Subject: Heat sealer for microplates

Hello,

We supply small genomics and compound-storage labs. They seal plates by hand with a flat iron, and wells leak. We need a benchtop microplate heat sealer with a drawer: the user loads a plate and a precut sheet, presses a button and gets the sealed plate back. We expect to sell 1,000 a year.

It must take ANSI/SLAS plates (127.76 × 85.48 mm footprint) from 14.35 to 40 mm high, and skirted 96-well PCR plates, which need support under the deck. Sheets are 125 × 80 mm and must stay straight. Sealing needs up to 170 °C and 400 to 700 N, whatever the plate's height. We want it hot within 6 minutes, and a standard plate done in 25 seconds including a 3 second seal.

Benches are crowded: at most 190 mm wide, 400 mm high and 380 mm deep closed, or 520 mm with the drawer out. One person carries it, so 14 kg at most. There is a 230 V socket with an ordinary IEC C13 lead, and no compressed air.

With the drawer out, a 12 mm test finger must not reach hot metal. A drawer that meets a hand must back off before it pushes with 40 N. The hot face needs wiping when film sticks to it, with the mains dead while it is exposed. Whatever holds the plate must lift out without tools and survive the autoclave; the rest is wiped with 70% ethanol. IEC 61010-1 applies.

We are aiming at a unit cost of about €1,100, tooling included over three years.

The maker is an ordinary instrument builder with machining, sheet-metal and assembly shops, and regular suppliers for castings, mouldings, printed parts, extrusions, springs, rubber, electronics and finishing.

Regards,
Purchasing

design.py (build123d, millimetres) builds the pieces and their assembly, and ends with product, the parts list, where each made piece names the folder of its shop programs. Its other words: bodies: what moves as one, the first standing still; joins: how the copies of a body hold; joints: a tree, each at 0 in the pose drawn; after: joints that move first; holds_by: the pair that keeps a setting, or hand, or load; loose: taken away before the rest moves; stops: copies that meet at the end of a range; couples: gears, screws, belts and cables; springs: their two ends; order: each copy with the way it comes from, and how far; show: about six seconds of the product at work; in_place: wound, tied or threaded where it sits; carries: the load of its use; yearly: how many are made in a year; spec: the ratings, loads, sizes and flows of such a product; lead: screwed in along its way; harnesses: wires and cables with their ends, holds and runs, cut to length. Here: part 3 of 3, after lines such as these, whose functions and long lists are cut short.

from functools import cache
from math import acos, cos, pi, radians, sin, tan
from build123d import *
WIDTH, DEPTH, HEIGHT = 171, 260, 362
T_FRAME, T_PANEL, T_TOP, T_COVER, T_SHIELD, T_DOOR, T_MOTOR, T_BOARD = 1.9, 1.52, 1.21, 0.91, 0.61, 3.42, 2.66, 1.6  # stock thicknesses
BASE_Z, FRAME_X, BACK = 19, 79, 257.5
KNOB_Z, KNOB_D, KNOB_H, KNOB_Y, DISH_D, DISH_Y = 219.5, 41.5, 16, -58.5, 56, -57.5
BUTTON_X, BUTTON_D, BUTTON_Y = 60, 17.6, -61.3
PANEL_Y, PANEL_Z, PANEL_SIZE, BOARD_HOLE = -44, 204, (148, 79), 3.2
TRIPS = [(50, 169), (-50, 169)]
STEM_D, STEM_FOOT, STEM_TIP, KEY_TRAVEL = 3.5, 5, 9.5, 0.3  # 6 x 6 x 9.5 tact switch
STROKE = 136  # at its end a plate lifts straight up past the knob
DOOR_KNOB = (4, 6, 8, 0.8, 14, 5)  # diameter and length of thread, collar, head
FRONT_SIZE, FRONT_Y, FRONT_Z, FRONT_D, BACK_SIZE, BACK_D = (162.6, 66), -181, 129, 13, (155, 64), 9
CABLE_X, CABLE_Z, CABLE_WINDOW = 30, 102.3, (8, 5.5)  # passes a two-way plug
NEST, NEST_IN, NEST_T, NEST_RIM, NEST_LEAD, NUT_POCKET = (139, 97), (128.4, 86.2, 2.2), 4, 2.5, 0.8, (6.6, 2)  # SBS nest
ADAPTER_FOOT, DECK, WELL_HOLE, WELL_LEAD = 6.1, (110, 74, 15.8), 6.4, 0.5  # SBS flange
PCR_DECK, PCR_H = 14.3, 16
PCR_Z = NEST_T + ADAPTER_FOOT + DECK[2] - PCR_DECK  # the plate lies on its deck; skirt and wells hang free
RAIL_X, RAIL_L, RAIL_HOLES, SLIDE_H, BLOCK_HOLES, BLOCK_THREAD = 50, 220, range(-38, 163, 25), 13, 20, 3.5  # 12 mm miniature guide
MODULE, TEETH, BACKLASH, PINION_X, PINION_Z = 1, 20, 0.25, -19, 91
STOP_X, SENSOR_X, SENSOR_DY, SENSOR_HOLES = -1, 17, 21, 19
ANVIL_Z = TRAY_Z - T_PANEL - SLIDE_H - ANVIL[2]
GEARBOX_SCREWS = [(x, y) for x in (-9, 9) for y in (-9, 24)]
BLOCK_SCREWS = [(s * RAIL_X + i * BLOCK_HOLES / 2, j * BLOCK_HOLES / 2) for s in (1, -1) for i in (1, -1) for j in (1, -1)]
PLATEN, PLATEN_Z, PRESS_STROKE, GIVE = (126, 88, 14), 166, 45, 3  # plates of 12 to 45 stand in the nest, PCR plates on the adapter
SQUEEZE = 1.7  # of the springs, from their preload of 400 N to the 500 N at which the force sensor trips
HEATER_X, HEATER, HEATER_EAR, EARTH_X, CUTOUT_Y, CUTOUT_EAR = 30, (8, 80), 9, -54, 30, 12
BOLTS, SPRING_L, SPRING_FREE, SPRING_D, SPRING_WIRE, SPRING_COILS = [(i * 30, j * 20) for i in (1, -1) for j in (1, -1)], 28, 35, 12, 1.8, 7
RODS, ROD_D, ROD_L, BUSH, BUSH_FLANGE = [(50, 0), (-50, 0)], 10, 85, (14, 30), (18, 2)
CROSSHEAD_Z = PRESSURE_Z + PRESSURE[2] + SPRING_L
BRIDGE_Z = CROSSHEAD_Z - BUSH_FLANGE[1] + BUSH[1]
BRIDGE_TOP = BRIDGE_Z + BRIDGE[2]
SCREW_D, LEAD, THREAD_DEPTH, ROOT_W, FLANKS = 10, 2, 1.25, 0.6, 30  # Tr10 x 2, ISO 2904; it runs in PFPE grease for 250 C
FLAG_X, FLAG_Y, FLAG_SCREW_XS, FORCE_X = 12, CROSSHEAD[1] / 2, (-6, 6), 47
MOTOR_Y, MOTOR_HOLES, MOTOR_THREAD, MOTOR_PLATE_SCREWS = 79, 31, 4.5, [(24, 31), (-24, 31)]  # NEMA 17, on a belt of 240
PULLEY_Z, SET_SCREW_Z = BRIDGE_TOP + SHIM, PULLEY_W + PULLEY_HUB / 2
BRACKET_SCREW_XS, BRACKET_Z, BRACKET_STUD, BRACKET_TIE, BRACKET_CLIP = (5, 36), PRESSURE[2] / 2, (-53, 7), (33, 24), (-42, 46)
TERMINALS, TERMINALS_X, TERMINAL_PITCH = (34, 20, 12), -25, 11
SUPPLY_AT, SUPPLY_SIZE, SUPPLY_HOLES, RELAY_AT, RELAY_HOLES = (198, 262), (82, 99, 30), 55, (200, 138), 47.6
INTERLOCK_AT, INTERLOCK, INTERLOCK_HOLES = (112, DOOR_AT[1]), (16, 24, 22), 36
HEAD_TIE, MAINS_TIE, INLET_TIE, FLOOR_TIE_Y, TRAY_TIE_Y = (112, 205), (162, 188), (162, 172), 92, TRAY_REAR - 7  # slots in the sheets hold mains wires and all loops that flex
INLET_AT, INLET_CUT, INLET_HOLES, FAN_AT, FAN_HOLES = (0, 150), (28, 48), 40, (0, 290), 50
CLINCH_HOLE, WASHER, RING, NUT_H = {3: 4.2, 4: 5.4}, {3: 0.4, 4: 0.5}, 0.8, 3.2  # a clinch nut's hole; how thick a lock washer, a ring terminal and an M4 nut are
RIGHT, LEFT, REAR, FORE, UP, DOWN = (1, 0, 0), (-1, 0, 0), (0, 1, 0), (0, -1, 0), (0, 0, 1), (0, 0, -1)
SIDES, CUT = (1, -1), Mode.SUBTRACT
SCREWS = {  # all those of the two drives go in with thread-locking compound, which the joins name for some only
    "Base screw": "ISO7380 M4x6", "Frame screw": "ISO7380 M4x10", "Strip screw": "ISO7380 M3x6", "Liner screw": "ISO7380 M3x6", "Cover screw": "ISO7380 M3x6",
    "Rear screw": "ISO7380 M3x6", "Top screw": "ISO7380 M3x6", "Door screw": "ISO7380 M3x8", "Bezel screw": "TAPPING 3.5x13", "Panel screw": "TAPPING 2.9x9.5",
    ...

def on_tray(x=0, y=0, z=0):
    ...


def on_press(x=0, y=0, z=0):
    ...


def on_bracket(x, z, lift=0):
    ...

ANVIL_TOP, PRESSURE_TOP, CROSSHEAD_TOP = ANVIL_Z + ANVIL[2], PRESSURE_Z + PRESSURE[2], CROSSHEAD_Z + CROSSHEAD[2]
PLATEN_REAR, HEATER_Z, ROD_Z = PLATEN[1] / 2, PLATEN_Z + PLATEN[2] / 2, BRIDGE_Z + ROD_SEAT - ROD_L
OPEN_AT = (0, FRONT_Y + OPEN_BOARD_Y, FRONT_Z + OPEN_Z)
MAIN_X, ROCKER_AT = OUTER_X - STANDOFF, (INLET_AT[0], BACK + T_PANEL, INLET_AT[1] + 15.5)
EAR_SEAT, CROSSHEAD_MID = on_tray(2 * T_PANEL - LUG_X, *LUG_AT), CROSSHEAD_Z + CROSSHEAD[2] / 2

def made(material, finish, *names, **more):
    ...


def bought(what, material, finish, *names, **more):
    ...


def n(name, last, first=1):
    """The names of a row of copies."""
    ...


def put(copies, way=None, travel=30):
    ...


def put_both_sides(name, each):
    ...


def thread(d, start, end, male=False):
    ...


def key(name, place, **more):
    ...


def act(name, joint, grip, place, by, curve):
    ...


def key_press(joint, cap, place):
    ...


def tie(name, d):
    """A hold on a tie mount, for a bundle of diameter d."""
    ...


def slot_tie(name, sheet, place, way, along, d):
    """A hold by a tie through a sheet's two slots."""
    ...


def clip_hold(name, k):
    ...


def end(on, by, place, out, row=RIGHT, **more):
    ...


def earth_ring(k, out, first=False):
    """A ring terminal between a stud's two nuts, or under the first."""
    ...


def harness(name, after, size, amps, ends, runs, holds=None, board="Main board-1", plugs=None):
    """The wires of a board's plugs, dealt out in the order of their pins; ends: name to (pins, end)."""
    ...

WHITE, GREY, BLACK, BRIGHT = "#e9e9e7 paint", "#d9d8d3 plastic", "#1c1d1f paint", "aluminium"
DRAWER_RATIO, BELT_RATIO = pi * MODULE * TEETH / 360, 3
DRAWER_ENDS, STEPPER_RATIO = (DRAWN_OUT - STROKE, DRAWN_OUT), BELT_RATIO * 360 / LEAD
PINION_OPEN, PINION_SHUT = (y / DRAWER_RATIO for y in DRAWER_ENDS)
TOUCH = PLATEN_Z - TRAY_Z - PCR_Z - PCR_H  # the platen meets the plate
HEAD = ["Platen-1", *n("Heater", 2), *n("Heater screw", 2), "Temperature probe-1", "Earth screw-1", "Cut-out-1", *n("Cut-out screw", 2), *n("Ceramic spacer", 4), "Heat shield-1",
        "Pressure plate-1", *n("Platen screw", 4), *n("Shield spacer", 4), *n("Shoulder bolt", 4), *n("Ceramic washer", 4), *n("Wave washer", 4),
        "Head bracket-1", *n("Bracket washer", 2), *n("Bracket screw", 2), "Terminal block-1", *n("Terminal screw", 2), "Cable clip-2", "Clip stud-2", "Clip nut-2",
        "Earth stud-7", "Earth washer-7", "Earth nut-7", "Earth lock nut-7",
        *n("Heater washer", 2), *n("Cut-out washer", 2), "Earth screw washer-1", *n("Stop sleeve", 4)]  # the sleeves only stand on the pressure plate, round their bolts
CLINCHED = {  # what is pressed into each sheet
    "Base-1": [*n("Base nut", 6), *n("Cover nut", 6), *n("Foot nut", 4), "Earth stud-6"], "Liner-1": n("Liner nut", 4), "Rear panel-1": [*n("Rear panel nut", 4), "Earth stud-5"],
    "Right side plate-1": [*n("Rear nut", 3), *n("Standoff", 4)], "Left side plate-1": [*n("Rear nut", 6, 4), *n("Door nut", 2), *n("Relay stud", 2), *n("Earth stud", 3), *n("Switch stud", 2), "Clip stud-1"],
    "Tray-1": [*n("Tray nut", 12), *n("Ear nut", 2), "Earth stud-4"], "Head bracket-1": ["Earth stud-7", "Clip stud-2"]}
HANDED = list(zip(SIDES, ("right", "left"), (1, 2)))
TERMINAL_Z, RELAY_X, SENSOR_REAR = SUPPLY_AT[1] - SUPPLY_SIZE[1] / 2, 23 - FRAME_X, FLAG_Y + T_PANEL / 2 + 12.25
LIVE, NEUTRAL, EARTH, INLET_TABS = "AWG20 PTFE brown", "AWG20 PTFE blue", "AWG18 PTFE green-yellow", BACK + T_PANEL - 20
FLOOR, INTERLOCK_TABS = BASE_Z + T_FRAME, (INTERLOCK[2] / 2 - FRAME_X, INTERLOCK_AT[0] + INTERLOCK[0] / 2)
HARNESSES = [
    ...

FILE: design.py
    harness("panel", "Bezel screw-4", "AWG26", 0.08, {"keys": (10, {"board": "Panel board-1", "ref": "J1"})},
            [["keys", 115, (62, -24, 275), (70, -10, 300), "front", 85, "top", 70, (55, 140, 300), "plug"]], {**tie("front", 4.5), **tie("top", 4.5)}),
    harness("stepper", "Liner screw-4", "AWG24", 1.2, {"motor": (4, end("Stepper-1", "lead", on_press(0, MOTOR_Y + 21.15, BRIDGE_TOP - 42), REAR))}, [["motor", 80, "plug"]]),
    harness("home", "Liner screw-4", "AWG26", 0.02, {"sensor": (3, end("Home sensor-1", "lead", on_press(FLAG_X, SENSOR_REAR, BRIDGE_Z - 1.5), REAR))}, [["sensor", 120, (27, 72, 272), (28, 115, 265), "plug"]]),
    harness("head", "Liner screw-4", "AWG26 PTFE", 0.02,
            {"force": (3, end("Force sensor-1", "lead", on_press(FORCE_X + 12.25, FLAG_Y + 1.5, CROSSHEAD_MID), RIGHT, UP)),
             "probe": (2, end("Temperature probe-1", "lead", on_press(0, PLATEN_REAR + 5, HEATER_Z), REAR))},
            [["force", 95, (69, 58, 235), (52, 72, 200), "fork"], ["probe", 60, (14, 80, 182), "fork"], ["fork", 22, "bracket", 140, (56, 88, 272), "head", 95, (58, 122, 182), (46, 132, 205), "plug"]],
            {"fork": {"at": on_bracket(BRACKET_TIE[0], 4, 8), "along": UP}, **slot_tie("bracket", "Head bracket-1", on_bracket(*BRACKET_TIE), REAR, UP, 2.6),
             **slot_tie("head", "Right side plate-1", (FRAME_X, *HEAD_TIE), LEFT, UP, 2.6)}),
    harness("drawer", "Drawer back-1", "AWG26 flex", 0.3,  # four leads, each with a plug of its own, tied together
            {"motor": (2, end("Gear motor-1", "lead", on_press(PINION_X, 62, ANVIL_Z - 12.5), REAR)),
             **{name: (3, end(f"Drawer sensor-{k}", "lead", on_press(SENSOR_X, j * SENSOR_DY, ANVIL_TOP), DOWN)) for name, k, j in (("out", 1, 1), ("shut", 2, -1))},
             "key": (2, {"board": "Drawer board-1", "ref": "J1"})},
            [["out", 40, "sensors"], ["shut", 80, "sensors"], ["sensors", 75, "trunk"], ["motor", 100, "trunk"],
             ["key", 95, (14, -183, 120), (CABLE_X + 12, -185, 110), (CABLE_X, -180, CABLE_Z), (CABLE_X, -170, CABLE_Z), "tray front", 96, "tray middle", 103, "tray rear"],
             {"via": ["tray rear", 200, (CABLE_X, 100, 101), (CABLE_X, 145, 63), "floor"], "cover": "sleeve"}, ["floor", 105, (45, 68, 35), "trunk"],
             ["trunk", 42, "low", 105, (73, 200, 80), "high", 40, "plugs"], *(["plugs", 65, f"{plug} plug"] for plug in ("motor", "out", "shut", "key"))],
            {"sensors": {"at": (20, 58, 66), "along": REAR}, "trunk": {"at": (62, 112, 62), "along": REAR}, "plugs": {"at": (55, 205, 162), "along": UP},
             **tie("low", 3.8), **tie("high", 3.8), **tie("tray front", 2), **tie("tray middle", 2),
             **slot_tie("tray rear", "Tray-1", on_tray(CABLE_X, TRAY_TIE_Y, -T_PANEL), DOWN, REAR, 4), **slot_tie("floor", "Base-1", (CABLE_X, FLOOR_TIE_Y, FLOOR), UP, REAR, 4)},
            plugs=("motor", "out", "shut", "key")),
    harness("supply", "Liner screw-4", "AWG22", 1.5,
            {"supply": (2, end("Power supply-1", "ferrule", (15 - FRAME_X, 175, TERMINAL_Z), DOWN, REAR, pitch=9.5)), "relay": (2, end("Relay-1", "spade 4.8", (RELAY_X, 182, RELAY_AT[1]), RIGHT, UP, pitch=25))},
            [["supply", 75, "fork"], ["relay", 70, "fork"], ["fork", 70, "plug"]], {"fork": {"at": (-5, 176, 185), "along": RIGHT}}),
    harness("fan", "Rear screw-6", "AWG24", 0.07, {"fan": (2, end("Fan-1", "lead", (FAN_AT[0] + 30, BACK - 11, FAN_AT[1] + 15), RIGHT, UP))}, [["fan", 80, "plug"]]),
    {"name": "Earth", "after": "Earth washer-5", "ends": {"inlet": end("Mains inlet-1", "spade 4.8", (INLET_AT[0], INLET_TABS, INLET_AT[1] - 14), FORE), "stud": earth_ring(5, RIGHT, first=True)},
     "runs": [["inlet", 105, (0, 215, 120), (-8, 243, 100), "stud"]], "wires": [["PE", "inlet.1", "stud.1", EARTH]]},
    {"name": "Frame earth", "after": "Liner screw-4", "ends": {"panel": earth_ring(5, DOWN), "stud": earth_ring(1, DOWN), "base": earth_ring(6, REAR)}, "holds": {"fork": {"at": (-47, 245, 60), "along": DOWN}},
     "runs": [["panel", 32, "fork"], ["fork", 85, (-58, 238, 42), "stud"], ["fork", 60, "base"]], "wires": [["PE", "panel.1", "stud.1", EARTH], ["PE", "panel.1", "base.1", EARTH]]},
    {"name": "Drawer earth", "after": "Liner screw-4", "ends": {"tray": earth_ring(4, REAR), "stud": earth_ring(3, DOWN)},
     "holds": {**slot_tie("tray rear", "Tray-1", on_tray(-CABLE_X, TRAY_TIE_Y), UP, REAR, 2.4), **slot_tie("floor", "Base-1", (-CABLE_X, FLOOR_TIE_Y, FLOOR), UP, REAR, 2.4)},
     "runs": [["tray", 27, "tray rear", 200, (-CABLE_X, 100, 111), (-CABLE_X, 145, 68), "floor", 100, (-45, 55, 30), "stud"]],
     "wires": [["PE", "tray.1", "stud.1", "AWG18 silicone green-yellow"]]},
    {"name": "Platen earth", "after": "Earth washer-7",
     "ends": {"bracket": earth_ring(7, DOWN, first=True), "platen": end("Earth screw-1", "ring M4", on_press(EARTH_X, PLATEN_REAR + WASHER[4], HEATER_Z), UP, REAR)},
     "runs": [["bracket", 21, "platen"]], "wires": [["PE", "bracket.1", "platen.1", EARTH]]},
    {"name": "Heater", "after": "Terminal screw-2",  # the units' own leads
     "ends": {"block": end("Terminal block-1", "ferrule", on_bracket(TERMINALS_X, BRACKET_Z - TERMINALS[1] / 2, TERMINALS[2] / 2), DOWN, pitch=TERMINAL_PITCH),
              "cut-out": end("Cut-out-1", "lead", on_press(0, CUTOUT_Y + 10, PLATEN_Z + PLATEN[2] + 7), REAR, pitch=6),
              **{side: end(f"Heater-{k}", "lead", on_press(s * HEATER_X, PLATEN_REAR + 3, HEATER_Z), REAR, pitch=3) for s, side, k in HANDED}},
     "holds": {"fork": {"at": (-19, 80, 184), "along": REAR}},
     "runs": [["block", 26, "fork"], ["fork", 42, "left"], ["fork", 48, "cut-out"], ["fork", 72, "right"]],
     "wires": [["N", "block.1", "left.2", NEUTRAL, 0.65], ["N", "block.1", "right.2", NEUTRAL, 0.65], ["SWITCHED", "block.2", "cut-out.1", LIVE, 1.3],
               ["HEAT", "block.3", "cut-out.2", LIVE, 1.3], ["HEAT", "block.3", "left.1", LIVE, 0.65], ["HEAT", "block.3", "right.1", LIVE, 0.65]]},
    {"name": "Inlet", "after": "Liner screw-4",  # both poles pass the door switch before anything else
     "ends": {"inlet": end("Mains inlet-1", "spade 4.8", (INLET_AT[0], INLET_TABS, INLET_AT[1]), FORE, pitch=14),
              "door": end("Door switch-1", "spade 4.8", (*INTERLOCK_TABS, INTERLOCK_AT[1] - 6), REAR, pitch=10)},
     "holds": slot_tie("wall", "Left side plate-1", (-FRAME_X, *INLET_TIE), RIGHT, REAR, 2.8),
     "runs": [["inlet", 130, (-15, 208, 168), (-60, 195, 172), "wall", 70, (-72, 148, 150), "door"]],
     "wires": [["L", "inlet.1", "door.1", LIVE, 1.6], ["N", "inlet.2", "door.2", NEUTRAL, 1.6]]},
    {"name": "Mains", "after": "Liner screw-4",
     "ends": {"door": end("Door switch-1", "spade 4.8", (*INTERLOCK_TABS, INTERLOCK_AT[1] + 6), REAR, pitch=10),
              "supply": end("Power supply-1", "ferrule", (15 - FRAME_X, 215, TERMINAL_Z), DOWN, REAR, pitch=9.5),
              "relay": end("Relay-1", "spade 6.3", (RELAY_X, 218, RELAY_AT[1]), RIGHT, UP, pitch=28),
              "earth": earth_ring(2, DOWN), "bracket": earth_ring(7, UP),
              "block": end("Terminal block-1", "ferrule", on_bracket(TERMINALS_X - TERMINAL_PITCH / 2, BRACKET_Z + TERMINALS[1] / 2, TERMINALS[2] / 2), UP, pitch=TERMINAL_PITCH)},
     "holds": {"bay": {"at": (-50, 200, 184), "along": RIGHT}, "fork": {"at": (-70, 132, 200), "along": UP}, **slot_tie("wall", "Left side plate-1", (-FRAME_X, *MAINS_TIE), RIGHT, REAR, 5),
               **clip_hold("frame", 1), **clip_hold("head", 2), "ends": {"at": on_bracket(BRACKET_CLIP[0], BRACKET_CLIP[1] - 11, 5), "along": UP}},
     "runs": [["supply", 50, "bay"], ["relay", 75, "bay"], {"via": ["bay", 55, "wall", 48, "fork"], "cover": "sleeve"}, ["door", 68, "fork"], ["earth", 55, "fork"], ["fork", 33, "frame"],
              {"via": ["frame", 170, (-58, 96, 300), "head"], "cover": "sleeve"}, ["head", 11, "ends"], ["ends", 22, "bracket"], ["ends", 22, "block"]],
     "wires": [["L", "door.1", "relay.1", LIVE, 1.3], ["L", "door.1", "supply.1", LIVE, 0.3], ["N", "door.2", "supply.2", NEUTRAL, 0.3], ["N", "door.2", "block.1", NEUTRAL, 1.3],
               ["SWITCHED", "relay.2", "block.2", LIVE, 1.3], ["PE", "earth.1", "supply.3", EARTH], ["PE", "earth.1", "bracket.1", EARTH]]},
]

product = {
    "name": "Microplate heat sealer",
    "yearly": 1000,
    "pieces": {
        **made("PC-ABS V0", GREY, "Bezel", "Drawer front", "Drawer back", "Trip bar"),
        **made("ABS", GREY, "Button", "Open button"),
        **made("PA6", GREY, "Knob"),
        **made("ABS V0", "#e9e9e7 plastic", "Cheek", "Notched cheek"),
        **made("PC", "#101214 clear", "Window"),
        **made("foam", "#0c0c0d plastic", "Window tape"),
        **made("PC", "#10b050 plastic", "Indicator"),
        **made("steel DC01", WHITE, "Right cover", "Left cover", "Top cover", "Rear panel"),
        **made("steel DC01", BLACK, "Base", "Right side plate", "Left side plate", "Liner", "Safety door", "Tray"),
        **made("steel DC01", "zinc steel", "Motor plate", "Flag", "Head bracket"),
        **made("aluminium 5052-H32", WHITE, "Side door"),
        **made("aluminium 6063-T6", "#80868b anodised aluminium", "Edge strip"),
        **made("aluminium 6061-T6", BRIGHT, "Nest", "Adapter", "Anvil", "Bridge", "Crosshead", "Pressure plate"),
        **made("aluminium 6061-T6", "#3a3d3c paint", "Platen"),
        **made("stainless steel 304", "stainless steel", "Heat shield"),
        **made("stainless steel 303", "stainless steel", "Door knob", threads=[thread(4, (0, 0, -1.2), (0, 0, -DOOR_KNOB[1]), True)]),
        **made("stainless steel 303", "stainless steel", "Lead screw"),
        **made("spring steel", "steel", "Spring"),
        **made("acetal (POM)", "black plastic", "Rack"),
        **made("brass C360", "brass", "Pinion"),
        **made("FR4", "green", "Main board", "Panel board", "Drawer board"),
        **{name: {"bought": size} for name, size in SCREWS.items()},
        **bought(SCREWS["Platen screw"], "stainless steel 304", "stainless steel", "Platen screw"),  # these lead little heat up
        **{name: {"bought": size} for size, names in (
            ("CLINCH M3", ("Cover nut", "Rear nut", "Door nut", "Liner nut", "Rear panel nut", "Tray nut")), ("CLINCH M4", ("Base nut", "Foot nut", "Ear nut")),
            ("STUD M4x12", ("Relay stud", "Switch stud", "Clip stud")), ("ISO10511 M4", ("Earth lock nut", "Relay nut", "Switch nut", "Clip nut"))) for name in names},
        "Earth stud": {"bought": "STUD M4x15"}, "Dowel": {"bought": "ISO2338 4x12"}, "Datum pin": {"bought": "ISO2338 5x12"}, "Screw clip": {"bought": "DIN6799 6"}, "Cheek pad": {"bought": "FOOT 6.4x1.9"},
        "Stop pin": {"bought": "ISO2338 5x18"}, "Standoff": {"bought": "STANDOFF M3x10"}, "Earth nut": {"bought": "ISO4032 M4"}, "Fan nut": {"bought": "ISO10511 M3"}, "Wave washer": {"bought": "DIN137 M4"},
        # Toothed washers bite through the coat, and so bond covers and doors to the clinch nuts of sheets that have an earth lead
        **bought("toothed lock washer DIN 6798 M3", "stainless spring steel 301", "stainless steel", "Cover washer", "Rear washer", "Top washer", "Door washer", "Heater washer", "Cut-out washer", "Bracket washer"),
        **bought("toothed lock washer DIN 6798 M4", "stainless spring steel 301", "stainless steel", "Earth washer", "Earth screw washer", "Ear washer"),
        **bought("barbed spring clip for a 6 mm D-shaft", "spring steel", "steel", "Knob clip"),
        **bought("adhesive label 70 x 30, hot surface: let the platen cool before undoing the screws", "PC", "#f2c200 plastic", "Warning label"),
        "Bearing outer ring": {"bought": "BEARING 608"}, "Bearing inner ring": {"bought": "BEARING 608"},
        **bought("rubber foot 23 x 19 with M4 stud", "rubber", "black rubber", "Foot", grams=12, threads=[thread(4, (0, 0, BASE_Z), (0, 0, BASE_Z + 6), True)]),
        **bought("backlit segment display module 128 x 46, I2C, 5 V 0.3 W", "glass", "#4a4f55 plastic", "Display", grams=60),
        **bought("rotary encoder 12 mm, 20 detents, 6 mm D-shaft", "zinc", "zinc steel", "Encoder", "Encoder shaft", grams=3),
        **bought("tact switch 6 x 6 x 9.5, 2.5 N", "PA6", "black plastic", "Switch", "Switch stem", grams=0.2),
        **bought("miniature ball guide 12 mm, rail 220", "stainless steel 420", "stainless steel", "Rail"),
        **bought("miniature ball guide 12 mm, rail 220", "stainless steel 420", "stainless steel", "Carriage", threads=[thread(3, (x - RAIL_X, y, 0), (x - RAIL_X, y, BLOCK_THREAD)) for x, y in BLOCK_SCREWS[:4]]),
        **bought("worm gear motor 24 V 7 W, 66 rpm, 0.25 Nm", "zinc", "zinc steel", "Gear motor", grams=160, threads=[thread(3, (x, y, 0), (x, y, -8)) for x, y in GEARBOX_SCREWS]),
        **bought("worm gear motor 24 V 7 W, 66 rpm, 0.25 Nm", "steel C45", "steel", "Gear motor shaft"),
        **bought("stepper motor NEMA 17 x 48, 24 V 1.2 A, 0.5 Nm", "steel C45", "blackened steel", "Stepper", grams=360,
                 threads=[thread(3, (i * MOTOR_HOLES / 2, j * MOTOR_HOLES / 2, 0), (i * MOTOR_HOLES / 2, j * MOTOR_HOLES / 2, -MOTOR_THREAD)) for i in SIDES for j in SIDES]),
        **bought("stepper motor NEMA 17 x 48, 24 V 1.2 A, 0.5 Nm", "steel C45", "steel", "Stepper shaft"),
        **bought("timing pulley 2 mm pitch, 60 teeth, bore 8", "aluminium 6061-T6", BRIGHT, "Screw pulley", threads=[thread(3, (9, 0, SET_SCREW_Z), (4, 0, SET_SCREW_Z))]),
        **bought("timing pulley 2 mm pitch, 20 teeth, bore 5", "aluminium 6061-T6", BRIGHT, "Motor pulley", threads=[thread(3, (7.5, 0, SET_SCREW_Z), (2.5, 0, SET_SCREW_Z))]),
        **bought("toothed belt 2 mm pitch, 240 x 9", "rubber", "black rubber", "Belt"),
        **bought("thrust ball bearing 8 x 19 x 7", "bearing steel 100Cr6", "steel", "Thrust shaft washer", "Thrust housing washer"),
        **bought("spacer ring 8 x 12 x 5", "steel C45", "steel", "Shim"),
        **bought("washer 5.3 x 14 x 1", "steel C45", "zinc steel", "Stop washer"),
        **bought("hardened ground shaft 10 h6 x 85, ends tapped M5", "hardened shaft steel", "steel", "Guide rod", threads=[thread(5, (0, 0, 0), (0, 0, 12)), thread(5, (0, 0, ROD_L), (0, 0, ROD_L - 12))]),
        **bought("flanged lead nut Tr10 x 2, 16 x 25", "phosphor bronze", "bronze", "Lead nut"),
        **bought("flanged sintered bronze bush 10 x 14 x 30", "sintered bronze", "bronze", "Bush"),
        **bought("shoulder screw ISO 7379 6 x 40, M5", "alloy steel 42CrMo4", "blackened steel", "Shoulder bolt", threads=[thread(5, (0, 0, 0), (0, 0, -9.5), True)]),
        **bought("ceramic spacer 10 x 4.3 x 12", "steatite", "white ceramic", "Ceramic spacer"),
        **bought("ceramic washer 9 x 4.3 x 1", "steatite", "white ceramic", "Ceramic washer"),
        **bought("spacer sleeve 7 x 4.3 x 15", "stainless steel 304", "stainless steel", "Shield spacer"),  # these earth the shield
        **bought("spacer sleeve 8 x 6.2 x 25", "stainless steel 304", "stainless steel", "Stop sleeve"),
        **bought("cartridge heater 8 x 80, 230 V 150 W, with flange", "stainless steel 304", "stainless steel", "Heater", grams=22),
        **bought("Pt1000 temperature sensor, M4 screw-in", "stainless steel 304", "stainless steel", "Temperature probe", threads=[thread(4, (0, 0, 0), (0, 0, -10), True)]),
        **bought("ceramic thermal cut-out 220 C, 250 V 10 A", "steatite", "white ceramic", "Cut-out", grams=6),
        **bought("ceramic terminal block 3-way, 250 V 10 A", "steatite", "white ceramic", "Terminal block", grams=22),
        **bought("two-pole door interlock switch 250 V 10 A, sprung plunger", "PBT-GF30 V0", "black plastic", "Door switch", grams=15),
        **bought("silicone-lined P-clip 4 mm", "stainless steel 304", "stainless steel", "Cable clip", grams=3),
        **bought("slotted optical sensor 5 V, with leads", "PBT-GF30", "black plastic", "Drawer sensor", "Force sensor", "Home sensor", grams=2),
        **bought("enclosed power supply 230 V to 24 V 50 W", "aluminium 5052-H32", BRIGHT, "Power supply", grams=230, threads=[thread(3, (0, s * SUPPLY_HOLES / 2, 0), (0, s * SUPPLY_HOLES / 2, 5)) for s in SIDES]),
        **bought("solid-state relay 230 V 10 A, input 3 to 32 V", "PBT-GF30", "black plastic", "Relay", grams=90),
        **bought("mains inlet C14 with 3.15 A fuse and two-pole switch", "PA6-GF30 V0", "black plastic", "Mains inlet", grams=35),
        **bought("mains inlet C14 with 3.15 A fuse and two-pole switch", "PA6-GF30 V0", "black plastic", "Mains rocker"),
        **bought("adhesive cable tie mount 10 x 10", "PA6", "white plastic", "Tie mount"),
        **bought("fan 60 x 15, 24 V 1.5 W", "PBT-GF30", "black plastic", "Fan", grams=35),
        **bought("skirted 96-well PCR plate", "PP medical", "#dfe3e6 plastic", "PCR plate", prop=True, grams=22),
    },
    "bodies": {
        "frame": ["Base-1"],
        "drawer": ["Tray-1", *n("Rail", 2), *n("Rail screw", 8), "Rack-1", *n("Rack screw", 4), "Nest-1", "Safety door-1", "Door knob-1", "Ear screw-1", "Ear washer-1", *CLINCHED["Tray-1"],
                   "Drawer back-1", "Drawer front-1", *n("Front screw", 4), "Drawer board-1", *n("Drawer board screw", 2), "Switch-5", *n("Tie mount", 6, 5),
                   "Earth washer-4", "Earth nut-4", "Earth lock nut-4"],
        "pinion": ["Pinion-1", "Pinion screw-1", "Gear motor shaft-1"],
        "adapter": ["Adapter-1", "PCR plate-1"],
        "stepper": ["Stepper shaft-1", "Motor pulley-1", "Set screw-2"],
        "lead screw": ["Lead screw-1", "Thrust shaft washer-1", "Bearing inner ring-1", "Shim-1", "Screw pulley-1", "Set screw-1", "Screw clip-1"],
        "crosshead": ["Crosshead-1", *n("Bush", 2), "Lead nut-1", *n("Nut screw", 2), "Flag-1", *n("Flag screw", 2), "Force sensor-1", *n("Sensor screw", 6, 5), *n("Spring", 4)],
        "platen": HEAD,
        "knob": ["Knob-1", "Knob clip-1", "Encoder shaft-1"],
        "mode key": ["Button-1", "Switch stem-1"],
        "seal key": ["Button-2", "Switch stem-2"],
        "trip bar": ["Trip bar-1", *n("Switch stem", 4, 3)],
        "open key": ["Open button-1", "Switch stem-5"],
        "rocker": ["Mains rocker-1"],
    },
    "joins": [
        *([copy, "Bezel-1", "glue"] for copy in ("Cheek-1", "Notched cheek-1", "Window tape-1", "Display-1", "Indicator-1")), ["Window-1", "Window tape-1", "glue"],
        *([copy, "Panel board-1", "solder"] for copy in (*n("Switch", 4), "Encoder-1")), ["Switch-5", "Drawer board-1", "solder"],
        *([cap, stem, "press"] for cap, stem in zip((*n("Button", 2), "Trip bar-1", "Trip bar-1", "Open button-1"), n("Switch stem", 5))),  # pushed on; it is their flanges that keep them in
        *([screw, seat, "glue"] for seat, locked in (  # thread-locking compound, where a screw turns with its piece or holds a spring
            ("Pinion-1", ["Pinion screw-1"]), ("Screw pulley-1", ["Set screw-1"]), ("Motor pulley-1", ["Set screw-2"]), ("Pressure plate-1", n("Shoulder bolt", 4))) for screw in locked),
        ["Knob clip-1", "Knob-1", "press"], ["Knob clip-1", "Encoder shaft-1", "clamp"], ["Bearing outer ring-1", "Bridge-1", "press"], ["Nest-1", "Tray-1", "rests"], ["PCR plate-1", "Adapter-1", "rests"], ["Warning label-1", "Side door-1", "glue"],
        *([pin, "Anvil-1", "press"] for pin in ("Stop pin-1", *n("Datum pin", 2), *n("Dowel", 2), *n("Dowel", 6, 5))), *([pin, "Bridge-1", "press"] for pin in (*n("Dowel", 4, 3), *n("Dowel", 8, 7))),
        ["Bearing inner ring-1", "Lead screw-1", "press"],  # a light push fit, so that the thrust bearing takes the load
        *([bush, "Crosshead-1", "press"] for bush in n("Bush", 2)),
        *([copy, sheet, "press"] for sheet, copies in CLINCHED.items() for copy in copies),
        *([copy, "Right side plate-1", "glue"] for copy in (*n("Tie mount", 4), *n("Cheek pad", 2))), *([pad, "Left side plate-1", "glue"] for pad in n("Cheek pad", 4, 3)),
        *([mount, "Tray-1", "glue"] for mount in n("Tie mount", 6, 5)),
    ],
    "joints": [
        {"name": "pinion", "type": "hinge", "on": "frame", "moves": "pinion", "at": on_press(PINION_X, 0, PINION_Z), "axis": UP, "range": [PINION_OPEN, PINION_SHUT], "holds_by": ["Gear motor shaft-1", "Gear motor-1"]},
        {"name": "drawer", "type": "slide", "on": "frame", "moves": "drawer", "at": on_press(z=ANVIL_TOP), "axis": REAR, "range": DRAWER_ENDS},
        {"name": "stepper", "type": "hinge", "on": "frame", "moves": "stepper", "at": on_press(0, MOTOR_Y, BRIDGE_TOP), "axis": UP, "range": [0, PRESS_STROKE * STEPPER_RATIO], "after": {"pinion": PINION_SHUT}},
        {"name": "lead screw", "type": "hinge", "on": "frame", "moves": "lead screw", "at": on_press(z=BRIDGE_Z), "axis": UP},
        {"name": "press", "type": "slide", "on": "frame", "moves": "crosshead", "at": on_press(z=CROSSHEAD_Z), "axis": DOWN, "range": [0, PRESS_STROKE]},
        {"name": "platen", "type": "slide", "on": "crosshead", "moves": "platen", "at": on_press(z=CROSSHEAD_Z), "axis": UP, "range": [0, GIVE], "holds_by": "load", "after": {"stepper": PRESS_STROKE * STEPPER_RATIO}},
        {"name": "adapter", "type": "slide", "on": "drawer", "moves": "adapter", "at": on_tray(z=NEST_T), "axis": UP, "range": [0, 260], "loose": True, "after": {"pinion": PINION_OPEN}},
        {"name": "knob", "type": "hinge", "on": "frame", "moves": "knob", "at": (0, KNOB_Y, KNOB_Z), "axis": REAR, "holds_by": ["Encoder shaft-1", "Encoder-1"]},
        key("mode key", (-BUTTON_X, PANEL_Y, KNOB_Z)), key("seal key", (BUTTON_X, PANEL_Y, KNOB_Z)), key("trip bar", (0, PANEL_Y, TRIPS[0][1])), key("open key", OPEN_AT, on="drawer"),
        {"name": "rocker", "type": "hinge", "on": "frame", "moves": "rocker", "at": ROCKER_AT, "axis": LEFT, "range": [0, 20], "holds_by": ["Mains rocker-1", "Mains inlet-1"]},
    ],
    "stops": [
        *({"joint": "drawer", "at": end, "between": ["Rack-1", "Stop pin-1"]} for end in DRAWER_ENDS),
        {"joint": "press", "at": 0, "between": ["Bush-1", "Bridge-1"]}, {"joint": "press", "at": PRESS_STROKE, "between": ["Bush-1", "Stop washer-1"]},
        {"joint": "platen", "at": 0, "between": ["Shoulder bolt-1", "Crosshead-1"]}, {"joint": "platen", "at": GIVE, "between": ["Stop sleeve-1", "Crosshead-1"]},
    ],
    "couples": [
        {"follows": "drawer", "drive": "pinion", "ratio": DRAWER_RATIO, "between": ["Rack-1", "Pinion-1"]},
        {"follows": "lead screw", "drive": "stepper", "ratio": 1 / BELT_RATIO, "between": ["Screw pulley-1", "Motor pulley-1"], "belt": "Belt-1"},
        {"follows": "press", "drive": "lead screw", "ratio": LEAD / 360, "between": ["Lead nut-1", "Lead screw-1"]},
    ],
    "springs": [{"copy": copy, "from": ["platen", on_press(x, y, PRESSURE_TOP)], "to": ["crosshead", on_press(x, y, CROSSHEAD_Z)]} for copy, (x, y) in zip(n("Spring", 4), BOLTS)],
    "order": [
        {"group": "carriage", "steps": [
            put("Tray-1"), put(n("Tray nut", 12), UP), *put_both_sides("Ear nut", 1), put("Earth stud-4", DOWN), put("Earth washer-4", UP), put("Earth nut-4", UP),
            put(["Rail-1", "Carriage-1", *n("Tie mount", 6, 5)], DOWN), put(n("Rail screw", 4), DOWN), put("Rack-1", LEFT), put(n("Rack screw", 4), DOWN),
            put("Safety door-1", UP, 40), put("Door knob-1", LEFT, 15), put("Ear washer-1", RIGHT, 15), put("Ear screw-1", RIGHT, 15)]},
        {"group": "drawer", "steps": [
            put("Anvil-1"), put(n("Dowel", 2), RIGHT), put(n("Dowel", 6, 5), LEFT), put(["Stop pin-1", *n("Datum pin", 2), *n("Drawer sensor", 2)], UP),
            put(["Gear motor-1", "Gear motor shaft-1"], DOWN), put([*n("Gearbox screw", 4), *n("Sensor screw", 4)], UP), put("Pinion-1", UP), put("Pinion screw-1", LEFT),
            put(["Rail-2", "Carriage-2"], UP), put("@carriage", UP), put(n("Carriage screw", 8), DOWN), put(n("Rail screw", 8, 5), DOWN)]},
        {"group": "bracket", "steps": [put("Head bracket-1"), put(CLINCHED["Head bracket-1"], FORE)]},
        {"group": "platen", "steps": [
            put("Platen-1"), put([*n("Heater", 2), "Temperature probe-1", "Earth screw washer-1"], REAR, 90), put(n("Heater washer", 2), REAR), put(n("Heater screw", 2), REAR),
            put("Earth screw-1", REAR),  # with the ring of the platen's earth lead
            put(["Cut-out-1", *n("Ceramic spacer", 4)], UP), put(n("Cut-out washer", 2), UP), put(n("Cut-out screw", 2), UP),
            put("Heat shield-1", UP), put(n("Shield spacer", 4), UP), put("Pressure plate-1", UP), put(n("Ceramic washer", 4), UP), put(n("Wave washer", 4), UP), put(n("Platen screw", 4), UP, 50),
            put("@bracket", REAR), put([*n("Bracket washer", 2), "Terminal block-1", "Earth washer-7"], REAR), put([*n("Bracket screw", 2), *n("Terminal screw", 2), "Earth nut-7"], REAR)]},
        {"group": "head", "steps": [
            put("Crosshead-1"), put(n("Bush", 2), DOWN, 40), put("Lead nut-1", UP), put(n("Nut screw", 2), UP), put(["Flag-1", "Force sensor-1"], REAR), put([*n("Flag screw", 2), *n("Sensor screw", 6, 5)], REAR),
            put(n("Guide rod", 2), UP, 60), put(n("Stop washer", 2), DOWN), put(n("Stop screw", 2), DOWN), put(n("Spring", 4), DOWN), put(n("Stop sleeve", 4), DOWN), put("@platen", DOWN), put(n("Shoulder bolt", 4), UP, 60),
            {**put("Lead screw-1", UP, 70), "lead": LEAD, "at": on_press()}, put(["Thrust shaft washer-1", "Thrust housing washer-1"], UP, 50)]},

        {"group": "press", "steps": [
            put("Bridge-1"), put(n("Dowel", 4, 3), RIGHT), put(n("Dowel", 8, 7), LEFT),
            put(["Bearing outer ring-1", "Bearing inner ring-1"], UP), put("Home sensor-1", DOWN), put(n("Sensor screw", 8, 7), DOWN), put("@head", DOWN, 60),
            put("Shim-1", UP), put("Screw pulley-1", UP), put("Screw clip-1", LEFT), put("Set screw-1", RIGHT),
            put(n("Rod screw", 2), UP), put("Motor plate-1", REAR, 40), put(["Stepper-1", "Stepper shaft-1"], DOWN), put([*n("Stepper screw", 4), *n("Motor plate screw", 2)], UP), put("Motor pulley-1", UP), put("Set screw-2", RIGHT),
            {"put": ["Belt-1"], "in_place": "wound"}]},  # slipped over the pulleys with the motor slid forward, then tensioned
        {"group": "right side", "steps": [
            put("Right side plate-1"), put([*n("Standoff", 4), *n("Cheek pad", 2)], RIGHT), put(n("Rear nut", 3), FORE, 10), put(["Main board-1", *n("Tie mount", 4)], LEFT), put(n("Board screw", 4), LEFT)]},
        {"group": "left side", "steps": [
            put("Left side plate-1"), put([*n("Earth stud", 3), *n("Relay stud", 2), *n("Switch stud", 2), "Clip stud-1", *n("Cheek pad", 4, 3)], LEFT), put(n("Rear nut", 6, 4), FORE, 10), put(n("Door nut", 2), RIGHT),
            put(["Power supply-1", "Relay-1", "Door switch-1", *n("Earth washer", 3)], RIGHT), put(n("Supply screw", 2), LEFT), put([*n("Relay nut", 2), *n("Switch nut", 2), *n("Earth nut", 3)], RIGHT)]},
        {"group": "liner", "steps": [put("Liner-1"), put(n("Liner nut", 2), LEFT), put(n("Liner nut", 4, 3), RIGHT)]},
        {"group": "knob", "steps": [put("Knob-1"), put("Knob clip-1", REAR)]},
        {"group": "trip", "steps": [put("Trip bar-1"), put([*n("Switch", 4, 3), *n("Switch stem", 4, 3)], REAR)]},  # the bar sets their distance while they are soldered
        {"group": "panel", "steps": [
            put("Panel board-1"), put([*n("Switch", 2), *n("Switch stem", 2), "Encoder-1", "Encoder shaft-1"], FORE), put("@trip", FORE), put(n("Button", 2), FORE)]},
        {"group": "bezel", "steps": [
            put("Bezel-1"), put(["Display-1", "Indicator-1"], REAR, 60), put("Window tape-1", FORE), put("Window-1", FORE), put("@panel", REAR, 60), put(n("Panel screw", 4), REAR), put("@knob", FORE),
            put("Cheek-1", RIGHT), put("Notched cheek-1", LEFT)]},
        {"group": "front", "steps": [
            put("Drawer board-1"), put(["Switch-5", "Switch stem-5"], FORE), put("Open button-1", FORE), put("Drawer front-1", FORE), put(n("Drawer board screw", 2), REAR)]},
        {"group": "rear", "steps": [
            put("Rear panel-1"), put([*n("Rear panel nut", 4), "Fan-1"], FORE), put(["Mains inlet-1", "Mains rocker-1", "Earth stud-5"], REAR), put([*n("Inlet screw", 2), *n("Fan screw", 4)], REAR),
            put([*n("Fan nut", 4), "Earth washer-5"], FORE), put("Earth nut-5", FORE),
            put("Earth lock nut-5", FORE)]},  # goes on over the frame's earth lead, with the panel held near its place
        put("Base-1"), put(n("Base nut", 3), LEFT), put(n("Base nut", 6, 4), RIGHT), put([*n("Cover nut", 6), *n("Foot nut", 4)], UP), put([*n("Foot", 4), "Earth stud-6"], DOWN), put("Earth washer-6", UP), put("Earth nut-6", UP),
        put("@right side", RIGHT), put(n("Base screw", 3), RIGHT), put("@drawer", LEFT, 170), put("@press", LEFT, 170), put("@liner", FORE),
        put([*n("Frame screw", 4), *n("Liner screw", 2)], RIGHT), put("@left side", LEFT, 60), put("Cable clip-1", RIGHT, 15), put("Cable clip-2", REAR, 15),
        put([*n("Base screw", 6, 4), *n("Frame screw", 8, 5), *n("Liner screw", 4, 3)], LEFT),
        put(n("Earth lock nut", 3), RIGHT), put("Clip nut-1", RIGHT, 15), put(["Earth lock nut-4", "Earth lock nut-6"], UP, 15), put(["Earth lock nut-7", "Clip nut-2"], REAR, 15),
        put("Drawer back-1", FORE), put("@front", FORE), put(n("Front screw", 4), REAR, 14),
        put(n("Edge strip", 2), UP), *put_both_sides("Strip screw", 3), put("@bezel", FORE, 200), put(n("Bezel screw", 4), REAR, DEPTH + 15),
        put("@rear", REAR), put(n("Rear washer", 6), REAR), put(n("Rear screw", 6), REAR),
        *({"put": [cover], "path": [[0, 0, -3.5], [s * 30, 0, 0]]} for s, cover in zip(SIDES, ("Right cover-1", "Left cover-1"))),
        put("Side door-1", LEFT), put("Warning label-1", LEFT), put(n("Door washer", 2), LEFT), put(n("Door screw", 2), LEFT), put(n("Cover washer", 6), DOWN), put(n("Cover screw", 6), DOWN),
        put("Top cover-1", REAR, DEPTH + 5), put(n("Top washer", 2), REAR), put(n("Top screw", 2), REAR), put("Nest-1", UP, 40), put("Adapter-1", UP, 55), put("PCR plate-1", UP, 55),
    ],
    "harnesses": HARNESSES,
    "carries": [{"on": ["Adapter-1"], "newtons": 20}],
    "spec": {
        "size": [WIDTH, None, HEIGHT], "grams": 12000, "volts": 230, "watts": 320, "hot": {"Platen-1": 190, "Heater-1": 200, "Heater-2": 200}, "range_c": [5, 190],
        "mates": [["Nest-1", "SBS nest"], ["Adapter-1", "SBS plate"], ["Adapter-1", "wells 96"]], "wetted": ["PCR plate-1"], "meets": ["water", "ethanol"],
        "work": [{"drive": "stepper", "by": "motor", "out": "press", "travel": PRESS_STROKE, "newtons": 500, "rated": 300},
                 {"drive": "pinion", "by": "motor", "out": "drawer", "travel": STROKE, "newtons": 15, "rated": 250}],
        "loads": [{"joint": "press", "newtons": 500}],
        "acts": [
            act("switch on", "rocker", "Mains rocker-1", (ROCKER_AT[0], ROCKER_AT[1] + 4.2, ROCKER_AT[2] - 4), ["bought switch spring"], [[0, 2], [8, 5], [12, -1], [20, 3]]),
            key_press("mode key", "Button-1", (-BUTTON_X, BUTTON_Y, KNOB_Z)),
            act("knob detent", "knob", "Knob-1", (0, KNOB_Y - KNOB_H / 2, KNOB_Z), ["bought encoder detent"], [[0, 4], [5, 15], [9, 4], [13, -6], [18, 4]]),
            key_press("open key", "Open button-1", (0, FRONT_Y - FRONT_D, OPEN_AT[2])),
            act("plate in nest", "adapter", "Adapter-1", on_tray(z=NEST_T + ADAPTER_FOOT - 1), [["Adapter-1", "Nest-1"]], [[40, -3.5], [0, -3.5]]),
            {"act": "thin pick", "mate": "sealing foil 125 x 80", "at": on_tray(z=PCR_Z + PCR_H), "by": ["its weight"], "from": 0, "to": 20, "curve": [[0, 0.05], [20, 0.01]], "source": "worked"},
            key_press("seal key", "Button-2", (BUTTON_X, BUTTON_Y, KNOB_Z)),
            act("lift", "adapter", "Adapter-1", on_tray(z=NEST_T + ADAPTER_FOOT - 1), [["Adapter-1", "Nest-1"]], [[0, 3.6], [20, 3.5]]),
        ],
    },
    "show": [
        {"light": True, "seconds": 0.2}, {"move": {"knob": 90}, "seconds": 0.5}, {"move": {"seal key": KEY_TRAVEL}, "seconds": 0.2}, {"move": {"seal key": 0, "pinion": PINION_SHUT}, "seconds": 1.5},
        {"move": {"stepper": TOUCH * STEPPER_RATIO}, "seconds": 1}, {"move": {"stepper": (TOUCH + SQUEEZE) * STEPPER_RATIO, "platen": SQUEEZE}, "seconds": 0.3},
        {"move": {"stepper": TOUCH * STEPPER_RATIO, "platen": 0}, "seconds": 0.3}, {"move": {"stepper": 0}, "seconds": 0.9}, {"move": {"pinion": PINION_OPEN}, "seconds": 1.2},
    ],
}
